**Background**
Drainage contractors and precast yards move concrete shaft rings all day. Today one worker hooks chains to each ring and another frees them, both standing close to a hanging load. They want a lifting grab for concrete rings that the crane driver can work alone.

**Goals**
- Lift rings of 1,000 to 2,000 mm outside diameter, with walls of 80 to 160 mm, up to 2,000 kg.
- Handle rings 500 mm high and taller, standing on flat ground.
- Grip on one lift and leave the ring behind on the next, with nobody touching the grab. It must not let go while the load hangs.
- Hold at least twice the load by grip, on dry and on wet concrete.
- Leave unreinforced rings uncracked.
- Adjust to any diameter in the range within five minutes, by one person with hand tools.

**Constraints**
- No electric, hydraulic or air supply at the crane hook.
- Hangs from the hook of a 3 t crane. Own mass at most 220 kg.
- At most 2.3 m from the crane hook to the grab's own lowest point, at any stage of a lift.
- Built to EN 13155. Twice the rated load must leave no lasting deformation.
- Used and stored outdoors, in rain, mud and cement dust.
- About 30 a year, at a middle price: buyers compare it with chain clamps, but pay for the second worker saved.
- The maker is a general steel fabricator with welding, sawing, turning, milling, thermal and laser cutting, pressing, rolling and painting. Outside suppliers offer castings, forgings, mouldings, gears, springs, heat treatment, hydraulics and certified lifting gear.

The designer's answer:

### What the grip must deliver

With an estimated 186 kg of grab, the hook carries 2,186 × 9.81 = 21.4 kN. With two gripping points, each holds 9.8 kN of ring. At a friction of 0.5 on both faces of the wall, holding twice that takes 2 × 9.8 / (2 × 0.5) = 19.6 kN of squeeze. There is no supply at the hook, so this force must come from the hoist's own pull.

### Squeeze the wall, not the ring

Scissor tongs across the outside are the simplest answer. Take a ring 2,000 outside, 80 thick and 1 m high, of 1,160 kg. Tongs need about 23 kN on each side. The bending moment is 0.318 × 23 kN × 0.96 m = 7 kN·m, or 6.6 MPa of tension in the wall, enough to crack plain concrete. Chain clamps spare the ring but need a worker.

So two C-shaped clamps straddle the wall at opposite sides. A toothed pad presses from inside against a fixed shoe outside. Each shoe is a shallow vee, 2° a side. It touches the ring 17 mm either side of the middle at a radius of 500, and 35 mm at 1,000, well within its 68 mm half width.

### From hoist to pad

A 100 mm square post slides in the frame's 120 mm column. Its cross yoke tightens one 9 mm wire rope, which runs to a bell crank in each clamp. Being one rope, it shares the pull equally. Pull rods would have to follow clamps that move 540 mm each between the smallest and largest setting.

On a 160 wall the post has risen 122 mm and the rope slopes at 41°. Its pull is 21 / (2 sin 41°) = 16 kN, a fifth of its 80 kN strength. The crank has a 200 mm tail and a 115 mm pad arm. With 10% lost in the sheaves, the pad presses with 16 × 0.9 × 183 / 115 = 23 kN. A tail as short as the pad arm would give only 13 kN.

On an 80 wall the lift is 331 mm and the rope pulls 12.7 kN. The flatter pad arm and the ring's weight on it raise the squeeze to 36 kN. A flatter arm still would grip harder but refuse to let go. At 38° the thrust line has a slope of 0.78, so the plain shoe slips free up to a friction of about 0.75. The post's 380 mm travel leaves 49 mm in reserve.

The 36 kN tries to open the clamp. Over the throat, at the link pivots, two 12 mm cheeks stand 140 high. The moment is 36 kN × 291 mm = 10.5 kN·m on about 75 cm³; with the direct pull that makes about 150 MPa, which S355 would bear even at twice the load. But the throat's rounded corners are estimated at 310 MPa, still to be tested, and twice that would make S355 yield. The crank plates come to about 350 MPa at twice the load, with S355 yielding at 355. Cheeks and crank plates are therefore S690QL, which yields at 690.

### Following the diameter

Clamps sliding on a beam would need a beam about as long as the largest ring is wide, and would draw in rope as they moved. Instead each clamp hangs on parallel links 470 mm between pivots, which keep it upright while it swings about 35° each way. The beam is only 1,590 long, yet the shoes reach outside diameters of 1,000 to 2,080.

One sheave in the beam and one in the clamp's head lie midway between the link pivots. The rope then runs nearly parallel to the links, and a full swing changes its length by about 4 mm. The rope pulls each clamp up with as much as 16 kN while about 10 kN hangs on it, so the links are also struts. They are 50 mm channels, not flat bars or chain.

A screw rod sets each clamp. Its M27 × 3 thread climbs at 2.2° and locks itself, so the setting is stepless and stays put. A 12 mm hexagon in the rod's end takes a key or cordless driver.

A rigid rod would fight the jaws if the clamp were not centred on the wall. Two springs therefore hold the rod's eye, with 88 mm of float each way. On an 80 wall the open jaws leave 190 − 80 = 110 mm at the shoe, and the pad's ramp can lead the wall in from 12 mm further. Those 122 mm take up to 87 mm at the rod. A float of 42 mm would run out with the shoes set 58 mm off the ring, and the rod's fittings would be overloaded. Each spring is preloaded by 79 mm × 6.7 N/mm, or about 530 N. The clamp's weight pushes along the rod with an estimated 504 N at most. A margin of 5% does not show that the eye stays centred until the wall moves it, and stronger clamps will weigh more, so the preload must be worked out again with them.

### Grip, then leave

A hand catch would bring the worker back. A small double-ended star on the post meets a fixed cam instead. One set-down tips the star, and the next hoist lodges it under a catch with the post 40 mm up. The rope only comes taut at 48 mm with the links nearly upright, and at just over 40 mm at either end of the range, so the grab leaves with its pads open. The following set-down lays the star flat; the catch then turns it upright and it passes. The state changes only when the post has sunk, which it cannot do under load. The catch carries just the grab without its post, about 1.5 kN.

A tension spring behind each clamp opens the crank with an estimated 8 to 22 N·m.

### Frame, sheaves and bearings

The yoke is 120 × 60 × 5 tube. Each end carries 10.5 kN at 255 mm from the post: 2.7 kN·m, or about 55 MPa. The beam arms are the same tube, with knee braces to the column. Tube keeps the mass down.

Raw tubes leave 5 mm between post and column. Sixteen acetal pads on shims close that to 0.3 mm a side, so no long face is machined. The column is open below and drains.

The running sheaves are 113 mm across the rope's centre line, 12.6 rope diameters. The yoke's sheaves hardly turn, and have 101. PTFE-lined bronze bushes suit slow, loaded pivots without grease. The crank's bush is hardest pressed: 33 kN on 25 × 30 mm is 44 MPa.

### Making thirty a year

At this number castings would not repay their patterns. Plates are laser-cut, tubes and channels sawn, pins and sheaves turned, and bores that must line up are reamed after welding. Pads, shoes and cam are wear steel of 450 HB; the axles and most pins are 42CrMo4. The S690QL of cheeks and crank plates is welded with limited heat, so that it keeps its strength. Rope, lifting ring, swivel hook, bushes, clips and standard screws are bought. The rope is the only cable.

### Assembly and service

Frame, post, clamps and cranks are welded, reamed and painted first. The guide pads are shimmed to the measured tubes, and the post is lowered into the column and held by its stop screw. The latch is bolted on and tried by hand. Sheaves and cranks go into the clamps; then rods, links and clamps are hung. The rope comes with its end studs swaged on. They are too thick to pass a fitted sheave, so the rope is laid in before the sheaves. Its studs are pinned to the cranks last, with 23 mm of adjustment. Most axles draw out to the rear after one screw, so rope and bushes can be changed on site; the beam's two axles must be driven out.

### Check against the brief

- **Diameter, wall, height: met.** Outside diameters are 1,000 to 2,080. The jaws open to 190 mm and close to 63. They reach about 400 mm below the ring's upper edge.
- **Twice the load, dry: to be tested, with no margin on paper.** The 160 wall gives 2.3. On the smallest ring the links lean 34.5° and take 9.8 × tan 34.5° = 6.7 kN off the shoe, which leaves about 2.0.
- **Twice the load, wet: missed.** At a friction of 0.3 on both faces it is 1.4, and 1.2 on the smallest ring. A lighter ring helps little, because the squeeze falls with the load. Before release the squeeze on a 160 wall must rise to at least (19.6 / 0.3 + 6.7) / 2 = 36 kN; how has to be worked out, as only 0.27 m of height is left for post travel, and crank tails long enough for it would meet in the smallest ring. That only just holds twice the load, so smooth wet rings must be kept out until tests at this squeeze show that they are held.
- **Uncracked rings: to be tested.** On the ring reckoned above, the leaning links leave about 1 MPa of bending. Tooth marks need a trial at the higher squeeze.
- **Automatic changeover and release: to be tested** with dirt and rust.
- **Five-minute setting: to be tested.** The full range is 121 turns a side, at an estimated 4 N·m. Both sides leave 1.2 s a turn without a pause; if that is too fast by hand, the thread must be coarser.
- **Mass: to be checked again** once the clamps are strengthened. As modelled it is an estimated 186 kg against 220.
- **Height: met as modelled,** 2.03 m with the post fully up; to be checked again with any extra post travel.
- **Twice the load without deformation: to be tested at the present squeeze, missed at the higher one.** The cheeks come to about 300 MPa, the crank plates to about 350 and the throat's corners to 2 × 310 = 620, against 690. But the higher squeeze may reach 36 × 36 / 23 = 56 kN on an 80 wall, and the corners then 620 × 56 / 36 = 964 MPa. The clamps must be strengthened for it; steel and sizes, pins included, have to be worked out within the 34 kg left, then tested.
- **EN 13155: not met** until wet grip and strength are put right, then to be tested, and not to be claimed for smooth wet rings until they pass.
- **No supply, 3 t crane: met.** The hoist does all the work, and the hook carries 2.19 t.
- **Outdoor use: to be tested.** There are no seals.
- **Price: not costed.** The cost has to be worked out and set against chain clamps and the second worker's wage.

One hazard stays open. Both clamps depend on one rope, which must be inspected, and if it breaks the ring falls. Its life over these small sheaves, and from that the inspection interval and discard limits, must be settled before release.

The model below still has the low squeeze, and clamps too weak for the higher one. Both hold up its release.

design.py (build123d, millimetres) builds the pieces and their assembly, and ends with product, the parts list, where each made piece names the folder of its shop programs. Its other words: bodies: what moves as one, the first standing still; joins: how the copies of a body hold; joints: a tree, each at 0 in the pose drawn; holds_by: the pair that keeps a setting, or hand, or load; stops: copies that meet at the end of a range; loops: pins that close a linkage; couples: gears, screws, belts and cables; followers: pushed along until they touch; springs: their two ends; cables: drawn only; order: each copy with the way it comes from, and how far; show: about six seconds of the product at work; stands: false if it is held, hung or bolted down; mounted: what a wall, door or bench holds; slack: loose by nature, but captive; pushed: stays until it is moved on; carries: the load of its use; yearly: how many are made in a year; spec: the ratings, loads, sizes and flows of such a product; tools: tool points with their payload. Part 1 of 3:

FILE: design.py
"""Automatic two-clamp grab for concrete rings of 1,000 to 2,000 mm outside, with walls of 80 to 160, 2,000 kg, crane version.

The hoist lifts a post that slides in the frame. The post's yoke tightens one wire rope, which turns a bell crank in
each clamp and presses its pad on the ring's wall; coil springs open the pads when the grab is set down. A star latch holds
the post down on every second lift, so that the grab leaves the ring open. Each clamp hangs on parallel links and is set
to the diameter by a sprung screw rod.
"""

from math import acos, asin, atan2, cos, degrees, dist, hypot, radians, sin, sqrt, tan

from build123d import *


# ---------------------------------------------------------------- frame (heights from the top of the beam)
BEAM_HEIGHT = 1011  # top of the beam above the floor
TUBE_W, TUBE_H, TUBE_R = 60, 120, 10  # beam and yoke
TUBE_WALL = 5
BEAM_HALF = 795
COLUMN, COLUMN_R, COLUMN_LENGTH = 120, 10, 620
COLUMN_WALL = 5
BRACE_W, BRACE_LEG = 50, 130  # the leg is measured to the brace's centre line
VENT = 6
CAP_T, CAP_INSET = 4, 2  # the cap stands on the tube's end, and a corner weld fills the step
SPAN, PIVOT_PITCH, PIVOT_DROP = 661, 130, 33  # middle between the upper link pivots, their pitch and depth
BOSS_D, BOSS_LENGTH, BOSS_BEVEL = 36, 12, 1.5
WELD_PLAY = 0.2  # between a piece and the hole that it is welded into
ROPE_SLOT = (-50, 40, 20)  # in the beam's top: from, to (about SPAN), width; it keeps the rope over the sheave's groove
SHEAVE_SLOT = (-68, 125, 49.6, 6)  # in the beam's bottom: from, to, width, corner
STOP_DROP, STOP_BOSS_D, STOP_BOSS_LENGTH = 45, 40, 28
STOP_THREAD, STOP_PITCH, STOP_DOG, STOP_HEX, STOP_HEAD = 20, 2.5, 16, 30, 12
STOP_SLOT, STOP_CLEARANCE = 17, 22  # in the post, and in the column behind the boss

# ---------------------------------------------------------------- post and head
POST, POST_R, POST_TOP = 100, 12, 278
POST_WALL, POST_BOTTOM = 6, -610
LATCHED, TAUT, LIFT = 40, 48, 380  # above the lower stop, where the post stands: held by the latch, with the rope just taut, at its upper stop
WEAR_D, WEAR_T, WEAR_HOLE, WEAR_SPIGOT = 16, 3.2, 8, 4.5  # guide pads
WEAR_MOUTH, WEAR_FOOT, WEAR_PITCHES = -42, -590, (60, 26)  # in the column's mouth and on the post's foot, staggered so that they pass each other
WEAR_SHIM = (8.2, 14, 1.5)  # 0 to 3 thick, picked to leave 0.3 of play a side in the welded column
WEAR_TIGHT = 0.1  # holds the pads until post and column shut them in
YOKE_HALF, YOKE_Z, YOKE_BEVEL = 370, 123, 60
YOKE_SHEAVE_X, YOKE_PLAY = 305, 0.8  # the play is in the post's windows, on whose sills the yoke lies
FLANGE, FLANGE_R, FLANGE_PITCH, FLANGE_BOLT, FLANGE_HOLE = 180, 4, 125, 16, 17.5
FLANGE_T, HEAD_T, LOCK_WASHER = 10, 20, (17, 25.4, 3.4)  # the post's flange, the tapped plate on it, the bolts' washers
LUG_LENGTH, LUG_H, LUG_T = 76, 30, 20
SADDLE_D, SADDLE_FOOT = 42, 19
RING_BAR, RING_HALF, RING_RISE, RING_CORNER = 19, 52, 127, 14
HOOK_BAR, HOOK_SHANK, HOOK_BOWL, HOOK_NECK, HOOK_TIP = 28, 20, 31, 15, (18, 28)  # the tip's lean and length
SWIVEL_BAR, SWIVEL_R, SWIVEL_SIDE, SWIVEL_HUB_D, SWIVEL_HUB_H, SWIVEL_NUT_D = 17, 32, 18, 44, 18, 34
SWIVEL_UP = 46  # the eye's hub above the middle of the hook's bowl
LABEL, LABEL_X, LABEL_PITCH, LABEL_SCREW, LABEL_HOLE = (100, 60, 1), 165, 86, 4, 4.5  # rating plate on the yoke's back

# ---------------------------------------------------------------- changeover latch
BRACKET_W, BRACKET_LENGTH, BRACKET_DROP, LATCH_T = 60, 100, 18, 8
GUSSET_LENGTH, GUSSET_H, GUSSET_NOSE = 95, 74, 22
HOUSING_W, HOUSING_D, HOUSING_H, HOUSING_FRONT, HOUSING_T, HOUSING_R = 50, 70, 200, 150, 3, 3
BASE_LENGTH, BASE_Y = 82, 119
BASE_BOLTS, BASE_THREAD, BASE_HOLE = (29, 40), 8, 9  # pitch across and along
STAR_Y, STAR_Z, STAR_T = 98, 76, 12
STAR_HALF, STAR_SIDE, STAR_ROOT, STAR_LAND, STAR_FILLET = 29, 15, 11.5, 1.5, 3.2
STAR_PIN, STAR_HOLE, STAR_PIN_HEAD, STAR_PIN_HEAD_H, STAR_CLIP = 11.9, 12.1, 18, 3, 10
CATCH_FRONT, CATCH_ABOVE, CATCH_FACE, CATCH_NOSE, CATCH_RAMP = 19.5, 43.5, 25, 1, (40, 108)  # from the star's axis
STRIKER_BACK, STRIKER_BELOW, STRIKER_W, STRIKER_H = 7, 17.5, 12, 22
STRIKER_SLOPE = 20  # throws the star's tip outward: it turns dry, up to a friction of 0.55
CAM_SPINE, CAM_PLAY, CAM_FILLET, CAM_SCREWS = 36, 0.3, 4, (-6, 36)  # under load the spine takes up its play and bears on the housing
CAM_SCREW, CAM_TAP, CAM_DRILL, CAM_SCREW_HOLE, CAM_SCREW_SINK = 6, 15, 20, 6.6, 13.6
FORK_GAP, FORK_BASE, FORK_R = 12.8, 50, 13  # welded over a gauge block
STAR_WASHER = (12.5, 22, 0.3, 1.5)  # light wave washer: bore, outside, strip, free height

# ---------------------------------------------------------------- links
LINK_W, LINK_WALL, LINK_LENGTH, LINK_HEAD, LINK_FOOT = 50, 5, 470, 25, 30
LINK_FLANGE = 35
LINK_ANGLE = 4.7  # outward, as set
LINK_HOLE, LINK_SLEEVE_D, LINK_SLEEVE_LENGTH = 12.2, 19.95, 64
LINK_BUSH = (20, 23, 11.5, 30, 1.5)  # ISO 3547 flanged bush: bore, outside, length, flange, its thickness
STUB_HEX, STUB_HEAD, STUB_THREAD, STUB_WASHER = 27, 3.5, 12, (13, 19.5, 2.5)  # the lower pivots are stubs, and leave the clamp's head to the rope
TRUNNION_DROP, TRUNNION_HOLE = 320, 16

# ---------------------------------------------------------------- clamp (from the middle between its link pivots, +x outward)
CHEEK_T, CHEEK_GAP = 12, 36
CROWN, SHOULDER = 46, (250, -63)
CHEEK_R = 8
THROAT_TOP, THROAT_R = -100, (45, 36)  # inner and outer corner, behind the rest angles and clear of the ring's edge
HEEL = (150, -445)
CRANK_AT, LEG_R = (-130, -398), 30
HEAD_SHEAVE, SHOULDER_SHEAVE = (0, -20), (-166, -90)
SPACER_D, SPACER_SPIGOT, SPACERS = 20, 14, ((195, -70), (-160, -235))
KEEPER_D, KEEPER_GAP, KEEPER_WAYS = 10, 1.5, ((-45, -125), (65, 160))  # bars that keep the slack rope in the head and shoulder sheaves
REST, ANGLE, ANGLE_T, ANGLE_LENGTH = -118, 40, 4, 250  # welded along its upper toe only, away from the throat's edge
SHOE_W, SHOE_T, SHOE_X, SHOE_TOP, SHOE_VEE = 68, 6, 105.5, -210, 2
SHOE_STRAIGHT, SHOE_BEND, SHOE_R, SHOE_LIP, SHOE_CORNER = 245, 38, 24, 46, 45

# ---------------------------------------------------------------- bell crank and pad
CRANK_T, CRANK_GAP, CRANK_R, CROTCH_R = 10, 13.5, 36, 25
ARM, ARM_ANGLE, ARM_TIP = 115, 38, 18
TAIL, TAIL_ANGLE, TAIL_PLATE, TAIL_TIP = 200, 140, 148, 21  # to the tail pin, and to the middle of the plates' tips
HUB_D, HUB_SPIGOT, HUB_LENGTH, HUB_BEVEL = 44, 38, 35, 3
PAD_H, PAD_W, PAD_T, PAD_DROP, PAD_LUG_T, PAD_LUG_BASE = 120, 80, 15, 6, 12, 90
PAD_BACK = 50  # the face stands 15 further out, so that it grips a wall of 80
TOOTH_PITCH, TOOTH_DEPTH, TEETH = 6, 2.8, 17  # vee grooves from the top edge down, which leave sharp crests
PAD_RAMP, PAD_RAMP_ANGLE = 12, 30  # on the lower edge: it leads the wall in
PIN_D, PIN_HOLE, PAD_LOCK = 19.95, 20, 45  # pad pin, and the length of the roll pin that locks it in the lug
WEIGHT_D, WEIGHT_T, WEIGHT_LAP, WEIGHT_TIP = 62, 15, 58, 10  # welded on the plates' outer faces: the tail's fork
TAIL_PIN_D, TAIL_PIN_HOLE, TAIL_PIN_FLATS, TAIL_PIN_SEAT, TAIL_PIN_BORE = 36, 36.4, 27, 32, 16.5  # trunnion for the rope's stud
GUIDE_OFFSET, GUIDE_WAY = 36, -50  # behind the clamp, a link parallel to the arm keeps the pad upright
GUIDE_T, GUIDE_R, GUIDE_BUSH = 4, 12, (8.2, 16, 6)  # its soft bushes let the pad seat on the wall
GUIDE_HOLE = 15.5  # squeezes the bushes, which alone keep the link on its pegs
EAR_BASE, EAR_R, PEG_D, PEG_CLIP = 40, 9, 8, 7
ANCHOR_OFFSET, ANCHOR_WAY, ANCHOR_D, ANCHOR_NECK, ANCHOR_GROOVE, ANCHOR_END = 40, 250, 12, 7, 6, 7  # pegs for the crank spring's hooks
CRANK_SPRING_WIRE, CRANK_SPRING_D, CRANK_SPRING_COILS, CRANK_SPRING_FREE, CRANK_SPRING_Y = 5, 38, 19, 162, 56  # pulls the tail down with 8 to 22 N m
CRANK_FLAG_T, CRANK_FLAG_R, CRANK_FLAG_WAY = 6, 12, 125

# ---------------------------------------------------------------- rope, sheaves and axles
ROPE, GROOVE_R, GROOVE_FLARE = 9, 4.8, 30  # the flare is of each flank
TERMINAL_THREAD, TERMINAL_SHANK, TERMINAL_ENDS = 16, 17, (-40, 45, 115)  # swaged stud: its end, shoulder and mouth from the tail pin; 23 of take-up
TERMINAL_NUT, TERMINAL_JAM, TERMINAL_WASHER = (24, 14.8), 8, (17, 30, 3)
SHEAVE_D, ROPE_R = 130, 56.5  # running sheaves: 12.5 ropes at the pitch circle (ISO 16625)
YOKE_SHEAVE_D, YOKE_ROPE_R = 106, 50.5  # these only equalise: 11.2 ropes; the yoke's roof is their keeper
SHEAVE_RIM, SHEAVE_HUB, SHEAVE_DROP, YOKE_SHEAVE_DROP = 26, 42, 75, 1  # below the beam's top and the yoke's axis
YOKE_HUB, WIDE, NARROW = 48.5, 44.5, 35  # hub lengths in the yoke, in the beam and between the cheeks
BUSH = (25, 28, 30)  # ISO 3547 plain bush
AXLE_D, AXLE_HOLE, AXLE_SPIGOT = 24.95, 25, 13
AXLE_TIGHT, AXLE_CLIP = 25.04, 19  # links sweep over the beam's axle, so it has no flag: its rear end is pressed in, and its clips are inside
FLAG_T, FLAG_R, FLAG_TIP, FLAG_LENGTH, FLAG_SCREW, FLAG_HOLE = 4, 11.5, 8, 28, 5, 5.5

# ---------------------------------------------------------------- setting rods
ROD_D, ROD_LENGTH, ROD_OVERHANG = 25, 1117, 217
ROD_THREAD, ROD_PITCH, ROD_THREAD_LENGTH = 27, 3, 535  # rolled; it locks itself, so the clamp stays wherever it is left
ROD_SOCKET, ROD_PILOT = (12, 14), (12.3, 20)  # hexagon in the free end, for a key or a cordless driver: size, depth
ROD_Y = 94  # the collars clear the links' flanges
SLEEVE_D, SLEEVE_WALL, SLEEVE_FROM, SLEEVE_TO = 34, 3, -25, 195  # over the block, the sleeve is the rod's nut
BLOCK = (50, 30, 25)
STUD_D, STUD_FOOT, STUD_HOLE, STUD_CLIP = 13.9, 26, 14, 12
SET_RANGE = (-200, 164)  # to rings of 1,000 and 2,080 outside
ROLL_PIN, SHORT_PIN = 6, 32
COLLAR_D, COLLAR_T, COLLAR_BORE, EYE_BORE, EYE_TAB = 50, 12, 25.2, 25.5, 22
ROD_SPRING_WIRE, ROD_SPRING_D, ROD_SPRING_COILS, ROD_SPRING_FITTED = 5, 44, 16, 194
ROD_SPRING_FREE, FLOAT, ROD_CROSS_HOLE = 273, 88, 6.2  # at the jaw that is 122 or more: all of its play on the thinnest wall, and the pad's ramp
SEAT_D, SEAT_FLANGE = 32, 3  # a seat guides each spring and catches its preload on a stop pin, so that the clamp's weight leaves the eye centred
SEAT_SLOT = (5, 101, 6.5)  # for that pin: from, to (from the face that the eye pushes), width
TRUNNION_FLANGE, TRUNNION_T, TRUNNION_D, TRUNNION_THREAD, TRUNNION_LEAD, TRUNNION_SHANK = 32, 5, 15.9, 12, 1.2, 20
END_PLAY = 0.25
EDGE = 0.5  # lead-in on turned ends

# E-clips DIN 6799 by groove: outside, thickness
CLIPS = {7: (14, 0.9), 10: (20, 1.2), 12: (23, 1.3), 19: (37, 1.75)}
CLIP_PLAY, CLIP_END = 0.05, 4  # in the groove; from the groove to the pin's end


def polar(radius, angle, about=(0, 0)):
    return about[0] + radius * cos(radians(angle)), about[1] + radius * sin(radians(angle))


# ---------------------------------------------------------------- sizes that follow from those above
ARM_LENGTH = BEAM_HALF - CAP_T - COLUMN / 2
ARM_SPAN = SPAN - COLUMN / 2
BRACE_LENGTH = BRACE_LEG * sqrt(2)
VENT_X = -BRACE_LENGTH / 2 - TUBE_H / 4
PIVOTS = (-PIVOT_PITCH / 2, PIVOT_PITCH / 2)
ARM_PIVOTS = [(ARM_SPAN + x, TUBE_H / 2 - PIVOT_DROP) for x in PIVOTS]
SHEAVE_UP = TUBE_H / 2 - SHEAVE_DROP  # above the beam's axis
STOP_REACH = STOP_BOSS_LENGTH + (COLUMN - POST) / 2 + POST_WALL
STOP_SLOT_ENDS = (-STOP_DROP - LIFT + (STOP_SLOT - STOP_DOG) / 2, -STOP_DROP - (STOP_SLOT - STOP_DOG) / 2)
RING_Z = POST_TOP + FLANGE_T + HEAD_T + LUG_H + SADDLE_FOOT
BOWL_Z = RING_Z + RING_RISE - (RING_BAR + HOOK_BAR) / 2 + HOOK_BOWL
CAM_FOOT = -STAR_Z - BRACKET_DROP + LATCH_T
CAM_BACK = HOUSING_FRONT - HOUSING_T - STAR_Y - CAM_PLAY
FORK_REACH = STAR_Y - POST / 2
STAR_GRIP = FORK_GAP + 2 * LATCH_T + END_PLAY
STAR_GROOVE, STAR_END = STAR_GRIP + CLIPS[STAR_CLIP][1] + CLIP_PLAY, STAR_GRIP + CLIP_END
LINK_Y = LINK_SLEEVE_LENGTH / 2
STUB_LENGTH = LINK_Y - CHEEK_GAP / 2 + END_PLAY
CLAMP_W = CHEEK_GAP + 2 * CHEEK_T
CLAMP_AT = polar(LINK_LENGTH, LINK_ANGLE - 90, (SPAN, -PIVOT_DROP))
EYE_AT = polar(TRUNNION_DROP, LINK_ANGLE - 90, (SPAN + PIVOTS[0], -PIVOT_DROP))
ROD_START = EYE_AT[0] + ROD_OVERHANG - ROD_LENGTH
NUT_END = SLEEVE_FROM + BLOCK[0]
SEAT_OFFSET, SEAT_TRAVEL = COLLAR_T / 2 + END_PLAY, FLOAT - END_PLAY
SEAT_LENGTH = SEAT_FLANGE + ROD_SPRING_FITTED - SEAT_TRAVEL  # it meets the collar at the end of the float
SPRING_OFFSET, FLOAT_PIN = SEAT_OFFSET + SEAT_FLANGE, SEAT_OFFSET + SEAT_SLOT[1] - ROLL_PIN / 2
STOP_PINS = (SLEEVE_TO - SET_RANGE[0] + ROLL_PIN / 2, SLEEVE_FROM - SET_RANGE[1] - ROLL_PIN / 2, EYE_AT[0] - FLOAT_PIN, EYE_AT[0] + FLOAT_PIN)
COLLAR_OFFSET = SPRING_OFFSET + ROD_SPRING_FITTED + COLLAR_T / 2
EYE_REACH = ROD_Y - LINK_Y - LINK_WALL - END_PLAY - TRUNNION_T
BLOCK_DROP = (SLEEVE_D + BLOCK[2]) / 2
STUD_SHOULDER = ROD_Y - BLOCK[1] / 2 - END_PLAY - COLUMN / 2
STUD_GRIP = STUD_SHOULDER + BLOCK[1] + 2 * END_PLAY
STUD_GROOVE, STUD_END = STUD_GRIP + CLIPS[STUD_CLIP][1] + CLIP_PLAY, STUD_GRIP + CLIP_END
CRANK_W = CRANK_GAP + 2 * CRANK_T
CRANK_SPREAD = TAIL_ANGLE - ARM_ANGLE
THROAT_OUT = round(SHOE_X + SHOE_T - CHEEK_GAP / 2 * sin(radians(SHOE_VEE)), 1)
LEG_REACH = (-SHOULDER[0] - CRANK_AT[0], SHOULDER[1] - CRANK_AT[1])
LEG_NORMAL = degrees(atan2(LEG_REACH[1], LEG_REACH[0]) + acos(LEG_R / hypot(*LEG_REACH)))  # of the inner leg's sloping edge
ARM_SHUT = LEG_NORMAL - degrees(acos((LEG_R + WEIGHT_D / 2) / TAIL)) - CRANK_SPREAD  # the tail weights meet that edge
ARM_OPEN = degrees(acos((LEG_R - PAD_BACK) / ARM))  # the pad's back meets the leg
PAD_AT, TAIL_AT = polar(ARM, ARM_ANGLE, CRANK_AT), polar(TAIL, TAIL_ANGLE, CRANK_AT)
PAD_LOCK_WAY = degrees(atan2(PAD_LUG_BASE / 2, PAD_BACK) + acos(ARM_TIP / hypot(PAD_BACK, PAD_LUG_BASE / 2)))  # square to the lug's upper edge
GUIDE_FOOT, GUIDE_HEAD, ANCHOR_AT = polar(GUIDE_OFFSET, GUIDE_WAY, CRANK_AT), polar(GUIDE_OFFSET, GUIDE_WAY, PAD_AT), polar(ANCHOR_OFFSET, ANCHOR_WAY, CRANK_AT)
EAR_REACH = PAD_AT[0] + PAD_BACK - GUIDE_HEAD[0]
GUIDE_Y = CLAMP_W / 2 + CRANK_FLAG_T  # the outer faces of the crank's flag and the pad's ear
PEG_GRIP = GUIDE_BUSH[2] + 2 * END_PLAY
PEG_GROOVE, PEG_END = PEG_GRIP + CLIPS[PEG_CLIP][1] + CLIP_PLAY, PEG_GRIP + CLIP_END
HOOK_REACH = (ANCHOR_NECK + CRANK_SPRING_WIRE) / 2 + CLIP_PLAY  # from a peg's axis to the middle of the spring's wire
CRANK_SPRING_FITTED = dist(ANCHOR_AT, TAIL_AT) + 2 * HOOK_REACH
CRANK_SPRING_SLOPE = degrees(atan2(TAIL_AT[1] - ANCHOR_AT[1], TAIL_AT[0] - ANCHOR_AT[0]))
FORK_W = CRANK_W + 2 * WEIGHT_T
FORK_PINS = [side * ((CRANK_W - ROLL_PIN) / 2 - END_PLAY) for side in (-1, 1)]
KEEPERS = [polar((SHEAVE_D + KEEPER_D) / 2 + KEEPER_GAP, way, centre) for centre, ways in zip((HEAD_SHEAVE, SHOULDER_SHEAVE), KEEPER_WAYS) for way in ways]
AXLE_GROOVE = (WIDE / 2 + END_PLAY, WIDE / 2 + END_PLAY + CLIPS[AXLE_CLIP][1] + CLIP_PLAY)
CLAMP_AXLES = ((HEAD_SHEAVE, -90), (SHOULDER_SHEAVE, -90), (CRANK_AT, CRANK_FLAG_WAY))  # each with the way its flag points
CLAMP_FLAG_SCREWS = [polar(FLAG_LENGTH, way, at) for at, way in CLAMP_AXLES]
BOTTOM, TOP = (Align.CENTER, Align.CENTER, Align.MIN), (Align.CENTER, Align.CENTER, Align.MAX)


# ================================================================ sketches that several pieces share
def tube_section(width, height, wall, radius, plane=Plane.XY):
    with BuildSketch(plane, mode=Mode.PRIVATE) as section:
        RectangleRounded(width, height, radius)
        RectangleRounded(width - 2 * wall, height - 2 * wall, radius - wall, mode=Mode.SUBTRACT)
    return section.sketch


def half_section(*corners):
    """The half section of a turned piece, from (diameter, z) corners."""
    with BuildSketch(Plane.XZ, mode=Mode.PRIVATE) as section:
        Polygon(*[(d / 2, z) for d, z in corners], align=None)
    return section.sketch


def tapered_arm(length, root, tip, angle=0):
    """Two circles and their tangents: the root round the origin, the tip at length along angle."""
    side = degrees(acos((root - tip) / length))
    end = polar(length, angle)
    with BuildSketch(mode=Mode.PRIVATE) as arm:
        with BuildLine():
            ThreePointArc(polar(root, angle + side), polar(root, angle + 180), polar(root, angle - side))
            Line(polar(root, angle - side), polar(tip, angle - side, end))
            ThreePointArc(polar(tip, angle - side, end), polar(tip, angle, end), polar(tip, angle + side, end))
            Line(polar(tip, angle + side, end), polar(root, angle + side))
        make_face()
    return arm.sketch


def lug_outline(reach, base, nose):
    """A lug with its round nose at the origin and its foot at x = reach."""
    touch = degrees(atan2(base / 2, reach) + acos(nose / hypot(reach, base / 2)))
    with BuildSketch(mode=Mode.PRIVATE) as lug:
        with BuildLine():
            Polyline(polar(nose, -touch), (reach, -base / 2), (reach, base / 2), polar(nose, touch))
            ThreePointArc(polar(nose, touch), (-nose, 0), polar(nose, -touch))
        make_face()
    return lug.sketch


def corners_near(sketch, *places):
    return [sketch.vertices().sort_by_distance((*place, 0))[0] for place in places]


def round_edges(part):
    return part.edges().filter_by(GeomType.CIRCLE)


# ================================================================ frame
def wear_seats(across, z, pitches):
    """Two places on each side of a square, their +z outward."""
    return [Rot(0, 0, 90 * k) * Pos(side * pitches[k % 2] / 2, across / 2, z) * Rot(-90, 0, 0) for k in range(4) for side in (-1, 1)]


MOUTH_SEATS = [seat * Rot(180, 0, 0) for seat in wear_seats(COLUMN - 2 * COLUMN_WALL, WEAR_MOUTH, WEAR_PITCHES)]
FOOT_SEATS = wear_seats(POST, WEAR_FOOT, WEAR_PITCHES[::-1])


def make_column():
    with BuildPart() as column:
        extrude(tube_section(COLUMN, COLUMN, COLUMN_WALL, COLUMN_R), -COLUMN_LENGTH, dir=(0, 0, 1))
        with Locations(Plane((0, COLUMN / 2, -STOP_DROP), z_dir=(0, 1, 0))):
            Hole(STOP_CLEARANCE / 2, 2 * COLUMN_WALL)
        with Locations(*MOUTH_SEATS):
            Hole(WEAR_HOLE / 2, COLUMN_WALL)
    return column.part


def make_beam_arm():
    with BuildPart() as arm:
        extrude(tube_section(TUBE_W, TUBE_H, TUBE_WALL, TUBE_R, Plane.YZ), ARM_LENGTH, dir=(1, 0, 0))
        with BuildSketch(Plane.XZ):
            with Locations(*ARM_PIVOTS):
                Circle((BOSS_D + WELD_PLAY) / 2)
            with Locations((ARM_SPAN, SHEAVE_UP)):
                Circle(AXLE_HOLE / 2)
        extrude(amount=TUBE_W, both=True, mode=Mode.SUBTRACT)
        with BuildSketch(Plane.XY.offset(TUBE_H / 2)):
            with Locations((ARM_SPAN + (ROPE_SLOT[0] + ROPE_SLOT[1]) / 2, 0)):
                SlotOverall(ROPE_SLOT[1] - ROPE_SLOT[0], ROPE_SLOT[2])
        extrude(amount=-TUBE_R, mode=Mode.SUBTRACT)
        with BuildSketch(Plane.XY.offset(-TUBE_H / 2)):
            with Locations((ARM_SPAN + (SHEAVE_SLOT[0] + SHEAVE_SLOT[1]) / 2, 0)):
                RectangleRounded(SHEAVE_SLOT[1] - SHEAVE_SLOT[0], *SHEAVE_SLOT[2:])
        extrude(amount=TUBE_R, mode=Mode.SUBTRACT)
    return arm.part


def make_knee_brace():
    with BuildPart() as brace:
        extrude(tube_section(BRACE_W, TUBE_H, TUBE_WALL, TUBE_R, Plane.YZ), BRACE_LENGTH, both=True)
        for end in (-1, 1):
            split(bisect_by=Plane((end * BRACE_LENGTH / 2, 0, 0), z_dir=(-end, 0, -1)))
        with Locations((VENT_X, 0, -TUBE_H / 2)):
            Hole(VENT / 2, 2 * TUBE_WALL)
    return brace.part


def make_end_cap():
    with BuildPart() as cap:
        with BuildSketch():
            RectangleRounded(TUBE_W - 2 * CAP_INSET, TUBE_H - 2 * CAP_INSET, TUBE_R - CAP_INSET)
        extrude(amount=CAP_T)
    return cap.part


def make_pivot_boss():
    with BuildPart() as boss:
        Cylinder(BOSS_D / 2, BOSS_LENGTH, align=TOP)
        chamfer(round_edges(boss).sort_by(Axis.Z)[-1], BOSS_BEVEL)  # takes the weld, which is dressed flush
        Hole(LINK_BUSH[1] / 2)
    return boss.part


def make_stop_boss():
    with BuildPart() as boss:
        Cylinder(STOP_BOSS_D / 2, STOP_BOSS_LENGTH, align=TOP)
        chamfer(round_edges(boss).sort_by(Axis.Z)[-1], 2 * EDGE)
        Hole(STOP_THREAD / 2)
    return boss.part


STOP_THREAD_ENDS = (4, STOP_BOSS_LENGTH - 2)


def make_stop_screw():
    relief, last = STOP_THREAD_ENDS
    with BuildPart() as screw:
        with BuildSketch():
            RegularPolygon(STOP_HEX / 2, 6, major_radius=False)
        extrude(amount=-STOP_HEAD)
        revolve(half_section((0, 0), (STOP_DOG, 0), (STOP_DOG, relief), (STOP_THREAD, relief), (STOP_THREAD, last - 2), (STOP_DOG, last),
                             (STOP_DOG, STOP_REACH - EDGE), (STOP_DOG - 2 * EDGE, STOP_REACH), (0, STOP_REACH)), Axis.Z)
    return screw.part


def make_sleeve_stud():
    with BuildPart() as stud:
        revolve(half_section((0, 0), (STUD_FOOT, 0), (STUD_FOOT, STUD_SHOULDER), (STUD_D, STUD_SHOULDER), (STUD_D, STUD_GRIP), (STUD_CLIP, STUD_GRIP), (STUD_CLIP, STUD_GROOVE),
                             (STUD_D, STUD_GROOVE), (STUD_D, STUD_END), (0, STUD_END)), Axis.Z)
        chamfer(round_edges(stud).sort_by(Axis.Z)[-1], EDGE)
    return stud.part


# ================================================================ changeover latch
def make_latch_bracket():
    with BuildPart() as bracket:
        with BuildSketch() as plan:
            with Locations((0, BASE_Y - COLUMN / 2)):
                Rectangle(BRACKET_W, BRACKET_LENGTH, align=(Align.CENTER, Align.MAX))
            fillet(plan.vertices().group_by(Axis.Y)[0], 4)
        extrude(amount=LATCH_T)
        with GridLocations(*BASE_BOLTS, 2, 2):
            Hole(BASE_HOLE / 2)
    return bracket.part


def make_bracket_gusset():
    with BuildPart() as gusset:
        with BuildSketch():
            Polygon((0, -GUSSET_H), (GUSSET_LENGTH, -GUSSET_NOSE), (GUSSET_LENGTH, 0), (0, 0), align=None)
        extrude(amount=LATCH_T)
    return gusset.part


BASE_SCREWS = [(0, BASE_Y - STAR_Y - x) for x in CAM_SCREWS]


def make_latch_base():
    with BuildPart() as base:
        with BuildSketch():
            RectangleRounded(BRACKET_W, BASE_LENGTH, 4)
        extrude(amount=LATCH_T)
        with GridLocations(*BASE_BOLTS, 2, 2):
            Hole(BASE_THREAD / 2)
        with Locations(*[Plane((x, y, 0), z_dir=(0, 0, -1)) for x, y in BASE_SCREWS]):
            CounterSinkHole(CAM_SCREW_HOLE / 2, CAM_SCREW_SINK / 2, counter_sink_angle=90)
    return base.part


def make_latch_housing():
    with BuildPart() as housing:
        with BuildSketch(Plane.XZ) as section:
            Rectangle(HOUSING_W, HOUSING_D, align=(Align.CENTER, Align.MIN))
            fillet(section.vertices().group_by(Axis.Y)[0], HOUSING_R + HOUSING_T)
            with Locations((0, HOUSING_T)):
                RectangleRounded(HOUSING_W - 2 * HOUSING_T, 2 * HOUSING_D, HOUSING_R, align=(Align.CENTER, Align.MIN), mode=Mode.SUBTRACT)
        extrude(amount=HOUSING_H / 2, both=True)
    return housing.part


def cam_outline():
    """Round the star's axis, +x to the front: the striker below it, the catch above, and a ramp that rights the star as it comes down."""
    floor, heel, nose, crest = -STRIKER_BELOW - STRIKER_H, -STRIKER_BACK - STRIKER_W, (CATCH_FRONT, CATCH_ABOVE), (-STRIKER_BACK, -STRIKER_BELOW)
    inside = [(CAM_SPINE, CATCH_ABOVE), (CAM_SPINE, floor), (-STRIKER_BACK, floor)]
    with BuildSketch(mode=Mode.PRIVATE) as outline:
        Polygon((heel, CAM_FOOT), (CAM_BACK, CAM_FOOT), (CAM_BACK, CATCH_RAMP[1]), CATCH_RAMP, (CATCH_FRONT, CATCH_ABOVE + CATCH_FACE), nose, *inside,
                crest, (heel, -STRIKER_BELOW - STRIKER_W * tan(radians(STRIKER_SLOPE))), align=None)
        fillet(corners_near(outline, *inside), CAM_FILLET)
        fillet(corners_near(outline, nose, crest), CATCH_NOSE)
    return outline.sketch


def make_latch_cam():
    with BuildPart() as cam:
        extrude(cam_outline(), STAR_T, dir=(0, 0, 1))
        with Locations(*[Plane((x, CAM_FOOT, STAR_T / 2), z_dir=(0, -1, 0)) for x in CAM_SCREWS]):
            Hole(CAM_SCREW / 2, CAM_TAP)
            Hole((CAM_SCREW - 1) / 2, CAM_DRILL)
    return cam.part


def star_outline():
    end = [(STAR_SIDE, STAR_HALF), (STAR_SIDE - STAR_LAND, STAR_HALF), (0, STAR_ROOT), (STAR_LAND - STAR_SIDE, STAR_HALF), (-STAR_SIDE, STAR_HALF)]
    with BuildSketch(mode=Mode.PRIVATE) as outline:
        Polygon(*end, *[(-x, -y) for x, y in end], align=None)
        fillet(corners_near(outline, (0, STAR_ROOT), (0, -STAR_ROOT)), STAR_FILLET)
    return outline.sketch


def make_latch_star():
    with BuildPart() as star:
        extrude(star_outline(), STAR_T, dir=(0, 0, 1))
        Hole(STAR_HOLE / 2)
    return star.part


def make_fork_lug():
    with BuildPart() as lug:
        extrude(lug_outline(FORK_REACH, FORK_BASE, FORK_R), LATCH_T, dir=(0, 0, 1))
        Hole(STAR_HOLE / 2)
    return lug.part


def make_star_pin():
    with BuildPart() as pin:
        revolve(half_section((0, -STAR_PIN_HEAD_H), (STAR_PIN_HEAD, -STAR_PIN_HEAD_H), (STAR_PIN_HEAD, 0), (STAR_PIN, 0), (STAR_PIN, STAR_GRIP), (STAR_CLIP, STAR_GRIP),
                             (STAR_CLIP, STAR_GROOVE), (STAR_PIN, STAR_GROOVE), (STAR_PIN, STAR_END), (0, STAR_END)), Axis.Z)
        chamfer(round_edges(pin).sort_by(Axis.Z)[-1], EDGE)
    return pin.part


# ================================================================ post and head
def make_post():
    with BuildPart() as post:
        extrude(tube_section(POST, POST, POST_WALL, POST_R, Plane.XY.offset(POST_BOTTOM)), POST_TOP - POST_BOTTOM, dir=(0, 0, 1))
        with BuildSketch(Plane.YZ):
            with Locations((0, YOKE_Z + YOKE_PLAY / 2)):
                RectangleRounded(TUBE_W + YOKE_PLAY, TUBE_H + YOKE_PLAY, TUBE_R)
        extrude(amount=POST, both=True, mode=Mode.SUBTRACT)
        with BuildSketch(Plane.XZ):
            with Locations((0, sum(STOP_SLOT_ENDS) / 2)):
                SlotCenterToCenter(STOP_SLOT_ENDS[1] - STOP_SLOT_ENDS[0], STOP_SLOT, rotation=90)
        extrude(amount=-POST, mode=Mode.SUBTRACT)
        with Locations(*FOOT_SEATS):
            Hole(WEAR_HOLE / 2, POST_WALL)
    return post.part


def make_wear_pad():
    with BuildPart() as pad:
        Cylinder(WEAR_D / 2, WEAR_T, align=BOTTOM)
        Cylinder((WEAR_HOLE + WEAR_TIGHT) / 2, WEAR_SPIGOT, align=TOP)
        ends = round_edges(pad).sort_by(Axis.Z)
        chamfer([ends[0], ends[-1]], EDGE)
    return pad.part


YOKE_AXLES = [(side * YOKE_SHEAVE_X, -YOKE_SHEAVE_DROP) for side in (1, -1)]
YOKE_TAPS = [((side * (YOKE_SHEAVE_X - FLAG_LENGTH), -YOKE_SHEAVE_DROP), FLAG_SCREW) for side in (1, -1)] + [((LABEL_X + side * LABEL_PITCH / 2, 0), LABEL_SCREW) for side in (1, -1)]


def make_yoke():
    with BuildPart() as yoke:
        extrude(tube_section(TUBE_W, TUBE_H, TUBE_WALL, TUBE_R, Plane.YZ), YOKE_HALF, both=True)
        for end in (-1, 1):
            split(bisect_by=Plane((end * (YOKE_HALF - YOKE_BEVEL), 0, -TUBE_H / 2), z_dir=(-end, 0, 1)))
        with BuildSketch(Plane.XZ):
            with Locations(*YOKE_AXLES):
                Circle(AXLE_HOLE / 2)
        extrude(amount=TUBE_W, both=True, mode=Mode.SUBTRACT)
        with BuildSketch(Plane.XZ):
            for place, thread in YOKE_TAPS:
                with Locations(place):
                    Circle(thread / 2)
        extrude(amount=-TUBE_W, mode=Mode.SUBTRACT)
    return yoke.part


def flange_plate(thickness, hole):
    with BuildPart() as plate:
        with BuildSketch():
            RectangleRounded(FLANGE, FLANGE, FLANGE_R)
        extrude(amount=thickness)
        with GridLocations(FLANGE_PITCH, FLANGE_PITCH, 2, 2):
            Hole(hole / 2)
    return plate.part


def make_post_flange():
    return flange_plate(FLANGE_T, FLANGE_HOLE)


def make_head_plate():
    return flange_plate(HEAD_T, FLANGE_BOLT)


def make_ring_lug():
    with BuildPart() as lug:
        Box(LUG_LENGTH, LUG_H, LUG_T, align=(Align.CENTER, Align.MIN, Align.MIN))
    return lug.part


def make_rating_plate():
    with BuildPart() as plate:
        with BuildSketch():
            RectangleRounded(*LABEL[:2], 4)
        extrude(amount=LABEL[2])
        with GridLocations(LABEL_PITCH, 0, 2, 1):
            Hole(LABEL_HOLE / 2)
    return plate.part


# ================================================================ links
def channel_link(holes):
    with BuildPart() as link:
        with BuildSketch(Plane.XY.offset(LINK_HEAD)):
            Rectangle(LINK_W, LINK_FLANGE, align=(Align.CENTER, Align.MIN))
            with Locations((0, LINK_WALL)):
                Rectangle(LINK_W - 2 * LINK_WALL, LINK_FLANGE, align=(Align.CENTER, Align.MIN), mode=Mode.SUBTRACT)
        extrude(amount=-(LINK_HEAD + LINK_LENGTH + LINK_FOOT))
        for drop, diameter in holes:
            with Locations(Plane.XZ.shift_origin((0, 0, -drop))):
                Hole(diameter / 2, 2 * LINK_WALL)
    return link.part


LINK_HOLES = [(0, LINK_HOLE), (LINK_LENGTH, LINK_HOLE)]
SETTING_LINK_HOLES = [*LINK_HOLES, (TRUNNION_DROP, TRUNNION_HOLE)]


def make_link():
    return channel_link(LINK_HOLES)


def make_setting_link():
    return channel_link(SETTING_LINK_HOLES)


def make_link_sleeve():
    with BuildPart() as sleeve:
        Cylinder(LINK_SLEEVE_D / 2, LINK_SLEEVE_LENGTH)
        chamfer(round_edges(sleeve), EDGE)
        Hole(LINK_HOLE / 2)
    return sleeve.part


def make_link_stub():
    with BuildPart() as stub:
        with BuildSketch():
            RegularPolygon(STUB_HEX / 2, 6, major_radius=False)
        extrude(amount=-STUB_HEAD)
        Cylinder(LINK_SLEEVE_D / 2, STUB_LENGTH, align=BOTTOM)
        chamfer(round_edges(stub).sort_by(Axis.Z)[-1], EDGE)
        Hole(STUB_THREAD / 2)
    return stub.part


# ================================================================ clamp
def cheek_outline():
    inner, corner = CRANK_AT[0] + LEG_R, (-SHOULDER[0], SHOULDER[1])
    touch = polar(LEG_R, LEG_NORMAL, CRANK_AT)
    with BuildSketch(mode=Mode.PRIVATE) as outline:
        with BuildLine():
            ThreePointArc(SHOULDER, (0, CROWN), corner)
            Line(corner, touch)
            ThreePointArc(touch, polar(LEG_R, -90, CRANK_AT), (inner, CRANK_AT[1]))
            Polyline((inner, CRANK_AT[1]), (inner, THROAT_TOP), (THROAT_OUT, THROAT_TOP), (THROAT_OUT, HEEL[1]), HEEL, SHOULDER)
        make_face()
        for x, radius in zip((inner, THROAT_OUT), THROAT_R):
            fillet(corners_near(outline, (x, THROAT_TOP)), radius)
        fillet(corners_near(outline, SHOULDER, corner, HEEL), CHEEK_R)
    return outline.sketch


CHEEK_FITS = [*[((x, 0), LINK_BUSH[1]) for x in PIVOTS], *[(at, AXLE_HOLE) for at, _ in CLAMP_AXLES]]


def cheek(tapped):
    with BuildPart() as plate:
        extrude(cheek_outline(), CHEEK_T, dir=(0, 0, 1))
        for place, diameter in CHEEK_FITS:
            with Locations(place):
                Hole(diameter / 2)
        with Locations(*SPACERS):
            Hole((SPACER_SPIGOT + WELD_PLAY) / 2)
        with Locations(*KEEPERS):
            Hole((KEEPER_D + WELD_PLAY) / 2)
        for place in tapped:
            with Locations(place):
                Hole(FLAG_SCREW / 2)
    return plate.part


def make_front_cheek():
    return cheek([])


def make_rear_cheek():
    return cheek(CLAMP_FLAG_SCREWS)


def make_cheek_spacer():
    with BuildPart() as spacer:
        Cylinder(SPACER_SPIGOT / 2, CLAMP_W)
        chamfer(round_edges(spacer), BOSS_BEVEL)  # plug welded and dressed flush
        Cylinder(SPACER_D / 2, CHEEK_GAP)
    return spacer.part


def make_rope_keeper():
    with BuildPart() as keeper:
        Cylinder(KEEPER_D / 2, CLAMP_W)
        chamfer(round_edges(keeper), BOSS_BEVEL)  # plug welded and dressed flush
    return keeper.part


def make_rest_angle():
    with BuildPart() as angle:
        with BuildSketch(Plane.YZ):
            Polygon((0, 0), (ANGLE, 0), (ANGLE, ANGLE_T), (ANGLE_T, ANGLE_T), (ANGLE_T, ANGLE), (0, ANGLE), align=None)
        extrude(amount=ANGLE_LENGTH / 2, both=True)
    return angle.part


def shoe_half(hand):
    """One half of the fixed jaw, from its crease at y = 0. It grips with its face z = 0; the lip leads the wall in."""
    bend = Axis((SHOE_STRAIGHT, 0, SHOE_T + SHOE_R), (0, -1, 0))
    x, z = polar(SHOE_T + SHOE_R, SHOE_BEND - 90, (SHOE_STRAIGHT, SHOE_T + SHOE_R))
    with BuildPart() as shoe:
        Box(SHOE_STRAIGHT, SHOE_W, SHOE_T, align=Align.MIN)
        revolve(shoe.faces().sort_by(Axis.X)[-1], bend, SHOE_BEND)
        with BuildSketch(Plane(Pos(x, 0, z) * Rot(0, -SHOE_BEND, 0))) as lip:
            Rectangle(SHOE_LIP, SHOE_W, align=Align.MIN)
            fillet(corners_near(lip, (SHOE_LIP, SHOE_W)), SHOE_CORNER)
        extrude(amount=SHOE_T)
        if hand < 0:
            mirror(about=Plane.XZ, mode=Mode.REPLACE)
    return shoe.part


def make_right_shoe():
    return shoe_half(1)


def make_left_shoe():
    return shoe_half(-1)


# ================================================================ bell crank and pad
def crank_outline():
    """The pad arm lies along +x."""
    with BuildSketch(mode=Mode.PRIVATE) as outline:
        add(tapered_arm(ARM, CRANK_R, ARM_TIP))
        add(tapered_arm(TAIL_PLATE, CRANK_R, TAIL_TIP, CRANK_SPREAD))
        fillet(corners_near(outline, polar(CRANK_R, CRANK_SPREAD / 2)), CROTCH_R)
    return outline.sketch


def make_crank_plate():
    with BuildPart() as plate:
        extrude(crank_outline(), CRANK_T, dir=(0, 0, 1))
        Hole((HUB_SPIGOT + WELD_PLAY) / 2)
        with Locations((ARM, 0)):
            Hole(PIN_HOLE / 2)
    return plate.part


def make_crank_hub():
    with BuildPart() as hub:
        Cylinder(HUB_SPIGOT / 2, HUB_LENGTH)
        chamfer(round_edges(hub), HUB_BEVEL)  # takes the weld, which is dressed flush
        Cylinder(HUB_D / 2, CRANK_GAP)
        Hole(BUSH[1] / 2)
    return hub.part


PAD_RAMP_EDGE = (PAD_RAMP / tan(radians(PAD_RAMP_ANGLE)) - PAD_H / 2, PAD_T)


def make_pad():
    """Its +y is up. The teeth are left bare of paint."""
    with BuildPart() as pad:
        Box(PAD_W, PAD_H, PAD_T, align=BOTTOM)
        with BuildSketch(Plane.YZ):
            with Locations(*[(PAD_H / 2 - k * TOOTH_PITCH, PAD_T) for k in range(TEETH)]):
                RegularPolygon(TOOTH_DEPTH, 4)
            Polygon((-PAD_H / 2, PAD_T - PAD_RAMP), PAD_RAMP_EDGE, (-PAD_H / 2, PAD_T), align=None)
        extrude(amount=PAD_W, both=True, mode=Mode.SUBTRACT)
    return pad.part


def make_pad_lug():
    with BuildPart() as lug:
        extrude(lug_outline(PAD_BACK, PAD_LUG_BASE, ARM_TIP), PAD_LUG_T, dir=(0, 0, 1))
        Hole(PIN_HOLE / 2)
        with Locations(Plane((0, 0, PAD_LUG_T / 2), z_dir=(*polar(1, PAD_LOCK_WAY), 0))):
            Hole(ROLL_PIN / 2)
    return lug.part


def make_pad_pin():
    with BuildPart() as pin:
        Cylinder(PIN_D / 2, CRANK_W)
        chamfer(round_edges(pin), EDGE)
        with Locations(Plane.YZ):
            Hole(ROLL_PIN / 2)
    return pin.part


def make_pad_ear():
    with BuildPart() as ear:
        extrude(lug_outline(EAR_REACH, EAR_BASE, EAR_R), GUIDE_T, dir=(0, 0, 1))
        Hole((PEG_D + WELD_PLAY) / 2)
    return ear.part


def make_guide_link():
    with BuildPart() as link:
        with BuildSketch():
            SlotCenterToCenter(ARM, 2 * GUIDE_R)
        extrude(amount=GUIDE_T)
        with GridLocations(ARM, 0, 2, 1):
            Hole(GUIDE_HOLE / 2)
    return link.part


def make_guide_peg():
    with BuildPart() as peg:
        revolve(half_section((0, -GUIDE_T), (PEG_D, -GUIDE_T), (PEG_D, PEG_GRIP), (PEG_CLIP, PEG_GRIP), (PEG_CLIP, PEG_GROOVE), (PEG_D, PEG_GROOVE), (PEG_D, PEG_END), (0, PEG_END)), Axis.Z)
        chamfer(round_edges(peg).sort_by(Axis.Z)[-1], EDGE)
    return peg.part


HOOK_GROOVE, HOOK_END = (CRANK_SPRING_Y - ANCHOR_GROOVE / 2, CRANK_SPRING_Y + ANCHOR_GROOVE / 2), CRANK_SPRING_Y + ANCHOR_END


def hook_peg(foot):
    """The half section of a peg for the crank spring's hook; z counts from the middle of the clamp."""
    near, far = HOOK_GROOVE
    return half_section((0, foot), (ANCHOR_D, foot), (ANCHOR_D, near), (ANCHOR_NECK, near), (ANCHOR_NECK, far), (ANCHOR_D, far), (ANCHOR_D, HOOK_END - EDGE), (ANCHOR_D - 2 * EDGE, HOOK_END),
                        (0, HOOK_END))


def make_spring_peg():
    with BuildPart() as peg:
        revolve(hook_peg(GUIDE_Y - GUIDE_T), Axis.Z)
    return peg.part


def make_crank_spring():
    with BuildPart() as spring:
        add(washer(CRANK_SPRING_D - 2 * CRANK_SPRING_WIRE, CRANK_SPRING_D, CRANK_SPRING_FITTED))
        with Locations(*[Plane.XZ.shift_origin((0, 0, z)) for z in (HOOK_REACH, CRANK_SPRING_FITTED - HOOK_REACH)]):
            Hole(ANCHOR_D / 2 + CLIP_PLAY)
    return spring.part


def make_tail_pin():
    """The rope's stud passes through it along x; two roll pins keep it in the fork."""
    with BuildPart() as pin:
        Cylinder(TAIL_PIN_D / 2, FORK_W)
        chamfer(round_edges(pin), 2 * EDGE)
        revolve(hook_peg(FORK_W / 2), Axis.Z)
        with GridLocations(TAIL_PIN_FLATS + TAIL_PIN_D, 0, 2, 1):
            Box(TAIL_PIN_D, TAIL_PIN_D, TAIL_PIN_SEAT, mode=Mode.SUBTRACT)
        with Locations(Plane.YZ):
            Hole(TAIL_PIN_BORE / 2)
        with Locations(*[Plane.XZ.shift_origin((0, 0, z)) for z in FORK_PINS]):
            Hole(ROLL_PIN / 2)
    return pin.part


def make_tail_weight():
    with BuildPart() as weight:
        extrude(tapered_arm(WEIGHT_LAP, WEIGHT_D / 2, WEIGHT_TIP, 180), WEIGHT_T, dir=(0, 0, 1))
        Hole(TAIL_PIN_HOLE / 2)
    return weight.part


# ================================================================ sheaves and axles
def rope_groove(pitch_radius):
    centre = (pitch_radius - ROPE / 2 + GROOVE_R, 0)
    upper, lower = (polar(GROOVE_R, side * (90 + GROOVE_FLARE), centre) for side in (1, -1))
    with BuildSketch(Plane.XZ, mode=Mode.PRIVATE) as groove:
        with BuildLine():
            ThreePointArc(upper, polar(GROOVE_R, 180, centre), lower)
            Polyline(lower, polar(2 * ROPE, -GROOVE_FLARE, lower), polar(2 * ROPE, GROOVE_FLARE, upper), upper)
        make_face()
    return groove.sketch


def sheave(diameter, pitch_radius, length):
    with BuildPart() as wheel:
        Cylinder(diameter / 2, SHEAVE_RIM)
        Cylinder(SHEAVE_HUB / 2, length)
        revolve(rope_groove(pitch_radius), Axis.Z, mode=Mode.SUBTRACT)
        Hole(BUSH[1] / 2)
        ends = round_edges(wheel).group_by(Axis.Z)
        chamfer(ends[0] + ends[-1], EDGE)
    return wheel.part


def make_yoke_sheave():
    return sheave(YOKE_SHEAVE_D, YOKE_ROPE_R, YOKE_HUB)


def make_wide_sheave():
    return sheave(SHEAVE_D, ROPE_R, WIDE)


def make_narrow_sheave():
    return sheave(SHEAVE_D, ROPE_R, NARROW)


def make_beam_axle():
    near, far = AXLE_GROOVE
    with BuildPart() as axle:
        revolve(half_section((0, -TUBE_W / 2), (AXLE_D, -TUBE_W / 2), (AXLE_D, -far), (AXLE_CLIP, -far), (AXLE_CLIP, -near), (AXLE_D, -near), (AXLE_D, near), (AXLE_CLIP, near),
                             (AXLE_CLIP, far), (AXLE_TIGHT, far), (AXLE_TIGHT, TUBE_W / 2), (0, TUBE_W / 2)), Axis.Z)
        ends = round_edges(axle).sort_by(Axis.Z)
        chamfer([ends[0], ends[-1]], EDGE)
    return axle.part


def make_axle():
    with BuildPart() as axle:
        Cylinder(AXLE_D / 2, TUBE_W, align=TOP)
        chamfer(round_edges(axle).sort_by(Axis.Z)[0], 2 * EDGE)
        Cylinder(AXLE_SPIGOT / 2, FLAG_T, align=BOTTOM)
        chamfer(round_edges(axle).sort_by(Axis.Z)[-1], BOSS_BEVEL)
    return axle.part


def make_axle_flag():
    with BuildPart() as flag:
        extrude(tapered_arm(FLAG_LENGTH, FLAG_R, FLAG_TIP), FLAG_T, dir=(0, 0, 1))
        Hole((AXLE_SPIGOT + WELD_PLAY) / 2)
        with Locations((FLAG_LENGTH, 0)):
            Hole(FLAG_HOLE / 2)
    return flag.part


CRANK_FLAG_HOLES = [(polar(FLAG_LENGTH, CRANK_FLAG_WAY), FLAG_HOLE), (polar(ANCHOR_OFFSET, ANCHOR_WAY), ANCHOR_D + WELD_PLAY), (polar(GUIDE_OFFSET, GUIDE_WAY), PEG_D + WELD_PLAY)]

def make_crank_flag():
    """Locks the crank's axle, and carries the pegs of spring and guide link."""
    with BuildPart() as flag:
        with BuildSketch():
            Polygon(*[place for place, _ in CRANK_FLAG_HOLES], align=None)
            offset(amount=CRANK_FLAG_R)
        extrude(amount=CRANK_FLAG_T)
        Hole((AXLE_SPIGOT + WELD_PLAY) / 2)
        for place, diameter in CRANK_FLAG_HOLES:
            with Locations(place):
                Hole(diameter / 2)
    return flag.part


# ================================================================ setting rods
ROD_EYE = ROD_LENGTH - ROD_OVERHANG  # from the rod's free end
ROD_HOLES = [*[(x - ROD_START, ROLL_PIN) for x in STOP_PINS], *[(ROD_EYE + side * COLLAR_OFFSET, ROD_CROSS_HOLE) for side in (-1, 1)]]


def make_setting_rod():
    with BuildPart() as rod:
        for diameter, length in ((ROD_D, ROD_LENGTH), (ROD_THREAD, ROD_THREAD_LENGTH)):
            with BuildSketch(Plane.YZ):
                Circle(diameter / 2)
            extrude(amount=length)
        with BuildSketch(Plane.YZ):
            RegularPolygon(ROD_SOCKET[0] / 2, 6, major_radius=False)
        extrude(amount=ROD_SOCKET[1], mode=Mode.SUBTRACT)
        with Locations(Plane.YZ):
            Hole(ROD_PILOT[0] / 2, ROD_PILOT[1])
        for x, diameter in ROD_HOLES:
            with Locations((x, 0)):
                Hole(diameter / 2)
    return rod.part


def make_rod_nut():
    with BuildPart() as nut:
        Cylinder(SLEEVE_D / 2, BLOCK[0], align=BOTTOM)
        chamfer(round_edges(nut).sort_by(Axis.Z)[-1], BOSS_BEVEL)  # takes the sleeve's weld, which is dressed flush
        Hole(ROD_THREAD / 2)
    return nut.part


def make_rod_sleeve():
    with BuildPart() as sleeve:
        with BuildSketch(Plane.YZ.offset(NUT_END)):
            Circle(SLEEVE_D / 2)
            Circle(SLEEVE_D / 2 - SLEEVE_WALL, mode=Mode.SUBTRACT)
        extrude(amount=SLEEVE_TO - NUT_END)
    return sleeve.part


def make_sleeve_block():
    with BuildPart() as block:
        Box(*BLOCK)
        with Locations(Plane.XZ):
            Hole(STUD_HOLE / 2)
    return block.part


def make_collar():
    with BuildPart() as collar:
        Cylinder(COLLAR_D / 2, COLLAR_T)
        chamfer(round_edges(collar), 2 * EDGE)
        Hole(COLLAR_BORE / 2)
        with Locations(Plane.YZ):
            Hole(ROLL_PIN / 2)
    return collar.part


def eye_outline():
    with BuildSketch(mode=Mode.PRIVATE) as outline:
        Circle(COLLAR_D / 2)
        Rectangle(EYE_TAB, EYE_REACH, align=(Align.CENTER, Align.MAX))
        fillet(corners_near(outline, (EYE_TAB / 2, -COLLAR_D / 2), (-EYE_TAB / 2, -COLLAR_D / 2)), 6)
    return outline.sketch


def make_spring_eye():
    with BuildPart() as eye:
        extrude(eye_outline(), COLLAR_T / 2, both=True)
        Hole(EYE_BORE / 2)
    return eye.part


TRUNNION_JOURNAL = LINK_WALL + 2 * END_PLAY
TRUNNION_END = TRUNNION_JOURNAL + TRUNNION_SHANK
TRUNNION_RELIEF = (9.4, TRUNNION_JOURNAL + 1.5, TRUNNION_JOURNAL + 4.5)  # diameter, from, to


def make_trunnion_pin():
    neck, land, relief = TRUNNION_RELIEF
    with BuildPart() as pin:
        revolve(half_section((0, -TRUNNION_T), (TRUNNION_FLANGE, -TRUNNION_T), (TRUNNION_FLANGE, 0), (TRUNNION_D, 0), (TRUNNION_D, TRUNNION_JOURNAL), (TRUNNION_THREAD, TRUNNION_JOURNAL),
                             (TRUNNION_THREAD, land), (neck, land), (neck, relief), (TRUNNION_THREAD, relief), (TRUNNION_THREAD, TRUNNION_END), (0, TRUNNION_END)), Axis.Z)
        chamfer(round_edges(pin).sort_by(Axis.Z)[-1], TRUNNION_LEAD)
    return pin.part


def make_spring_seat():
    first, last, width = SEAT_SLOT
    with BuildPart() as seat:
        Cylinder(ROD_SPRING_D / 2, SEAT_FLANGE, align=BOTTOM)
        Cylinder(SEAT_D / 2, SEAT_LENGTH, align=BOTTOM)
        chamfer(round_edges(seat).sort_by(Axis.Z)[-1], EDGE)
        Hole(EYE_BORE / 2)
        with BuildSketch(Plane.YZ):
            with Locations((0, (first + last) / 2)):
                SlotOverall(last - first, width, rotation=90)
        extrude(amount=SEAT_D, both=True, mode=Mode.SUBTRACT)
    return seat.part


def make_rod_spring():
    return washer(ROD_SPRING_D - 2 * ROD_SPRING_WIRE, ROD_SPRING_D, ROD_SPRING_FITTED)


# ================================================================ bought parts
def make_ring_saddle():
    with BuildPart() as saddle:
        with BuildSketch(Plane.XZ):
            Circle(SADDLE_D / 2)
            Circle(RING_BAR / 2 + 0.3, mode=Mode.SUBTRACT)
        extrude(amount=LUG_LENGTH / 2 - 1, both=True)
        split(bisect_by=Plane.XY.offset(-SADDLE_FOOT))
    return saddle.part


def make_lifting_ring():
    spring_line = RING_RISE - RING_HALF
    with BuildPart() as ring:
        with BuildLine(Plane.YZ) as path:
            FilletPolyline((-RING_HALF, spring_line), (-RING_HALF, 0), (RING_HALF, 0), (RING_HALF, spring_line), radius=RING_CORNER)
            ThreePointArc((RING_HALF, spring_line), (0, RING_RISE), (-RING_HALF, spring_line))
        with BuildSketch(Plane.XY.offset(spring_line)):
            with Locations((0, -RING_HALF)):
                Circle(RING_BAR / 2)
        sweep(path=path.line)
    return ring.part


def make_hook():
    """Round the middle of its bowl."""
    shoulder = degrees(acos(-HOOK_NECK / (HOOK_BOWL + HOOK_NECK)))
    neck = (0, polar(HOOK_BOWL + HOOK_NECK, shoulder)[1])
    with BuildPart() as hook:
        with BuildLine(Plane.XZ) as path:
            TangentArc(neck, polar(HOOK_BOWL, shoulder), tangent=(0, -1))
            ThreePointArc(polar(HOOK_BOWL, shoulder), (0, -HOOK_BOWL), polar(HOOK_BOWL, -HOOK_TIP[0]))
        with BuildSketch(Plane.XY.offset(neck[1])):
            Circle(HOOK_BAR / 2)
        sweep(path=path.line)
        with Locations((0, 0, neck[1])):
            Cylinder(HOOK_SHANK / 2, SWIVEL_UP + SWIVEL_HUB_H - neck[1], align=BOTTOM)
        x, z = polar(HOOK_BOWL, -HOOK_TIP[0])
        with Locations(Pos(x, 0, z) * Rot(0, HOOK_TIP[0], 0)):
            Cone(HOOK_BAR / 2, 3, HOOK_TIP[1], align=BOTTOM)
        with Locations((0, 0, SWIVEL_UP + SWIVEL_HUB_H)):
            Cylinder(SWIVEL_NUT_D / 2, SWIVEL_HUB_H, align=BOTTOM)
        chamfer(round_edges(hook).sort_by(Axis.Z)[-1], 3)
    return hook.part


def make_swivel_eye():
    with BuildPart() as eye:
        with BuildLine(Plane.XZ) as path:
            low, high = SWIVEL_HUB_H / 2 + SWIVEL_R, SWIVEL_HUB_H / 2 + SWIVEL_R + SWIVEL_SIDE
            start, end = polar(SWIVEL_R, -65, (0, low)), polar(SWIVEL_R, -115, (0, low))
            RadiusArc(start, (SWIVEL_R, low), -SWIVEL_R)
            Line((SWIVEL_R, low), (SWIVEL_R, high))
            ThreePointArc((SWIVEL_R, high), (0, high + SWIVEL_R), (-SWIVEL_R, high))
            Line((-SWIVEL_R, high), (-SWIVEL_R, low))
            RadiusArc((-SWIVEL_R, low), end, -SWIVEL_R)
        with BuildSketch(Plane(path.wire() @ 0, z_dir=path.wire() % 0)):
            Circle(SWIVEL_BAR / 2)
        sweep(path=path.wire())
        Cylinder(SWIVEL_HUB_D / 2, SWIVEL_HUB_H, align=BOTTOM)
        with Locations((0, 0, SWIVEL_HUB_H)):
            Hole(HOOK_SHANK / 2 + 0.5, SWIVEL_HUB_H)
            Cylinder(SWIVEL_NUT_D / 2 + 1, SWIVEL_HUB_H, align=BOTTOM, mode=Mode.SUBTRACT)
    return eye.part
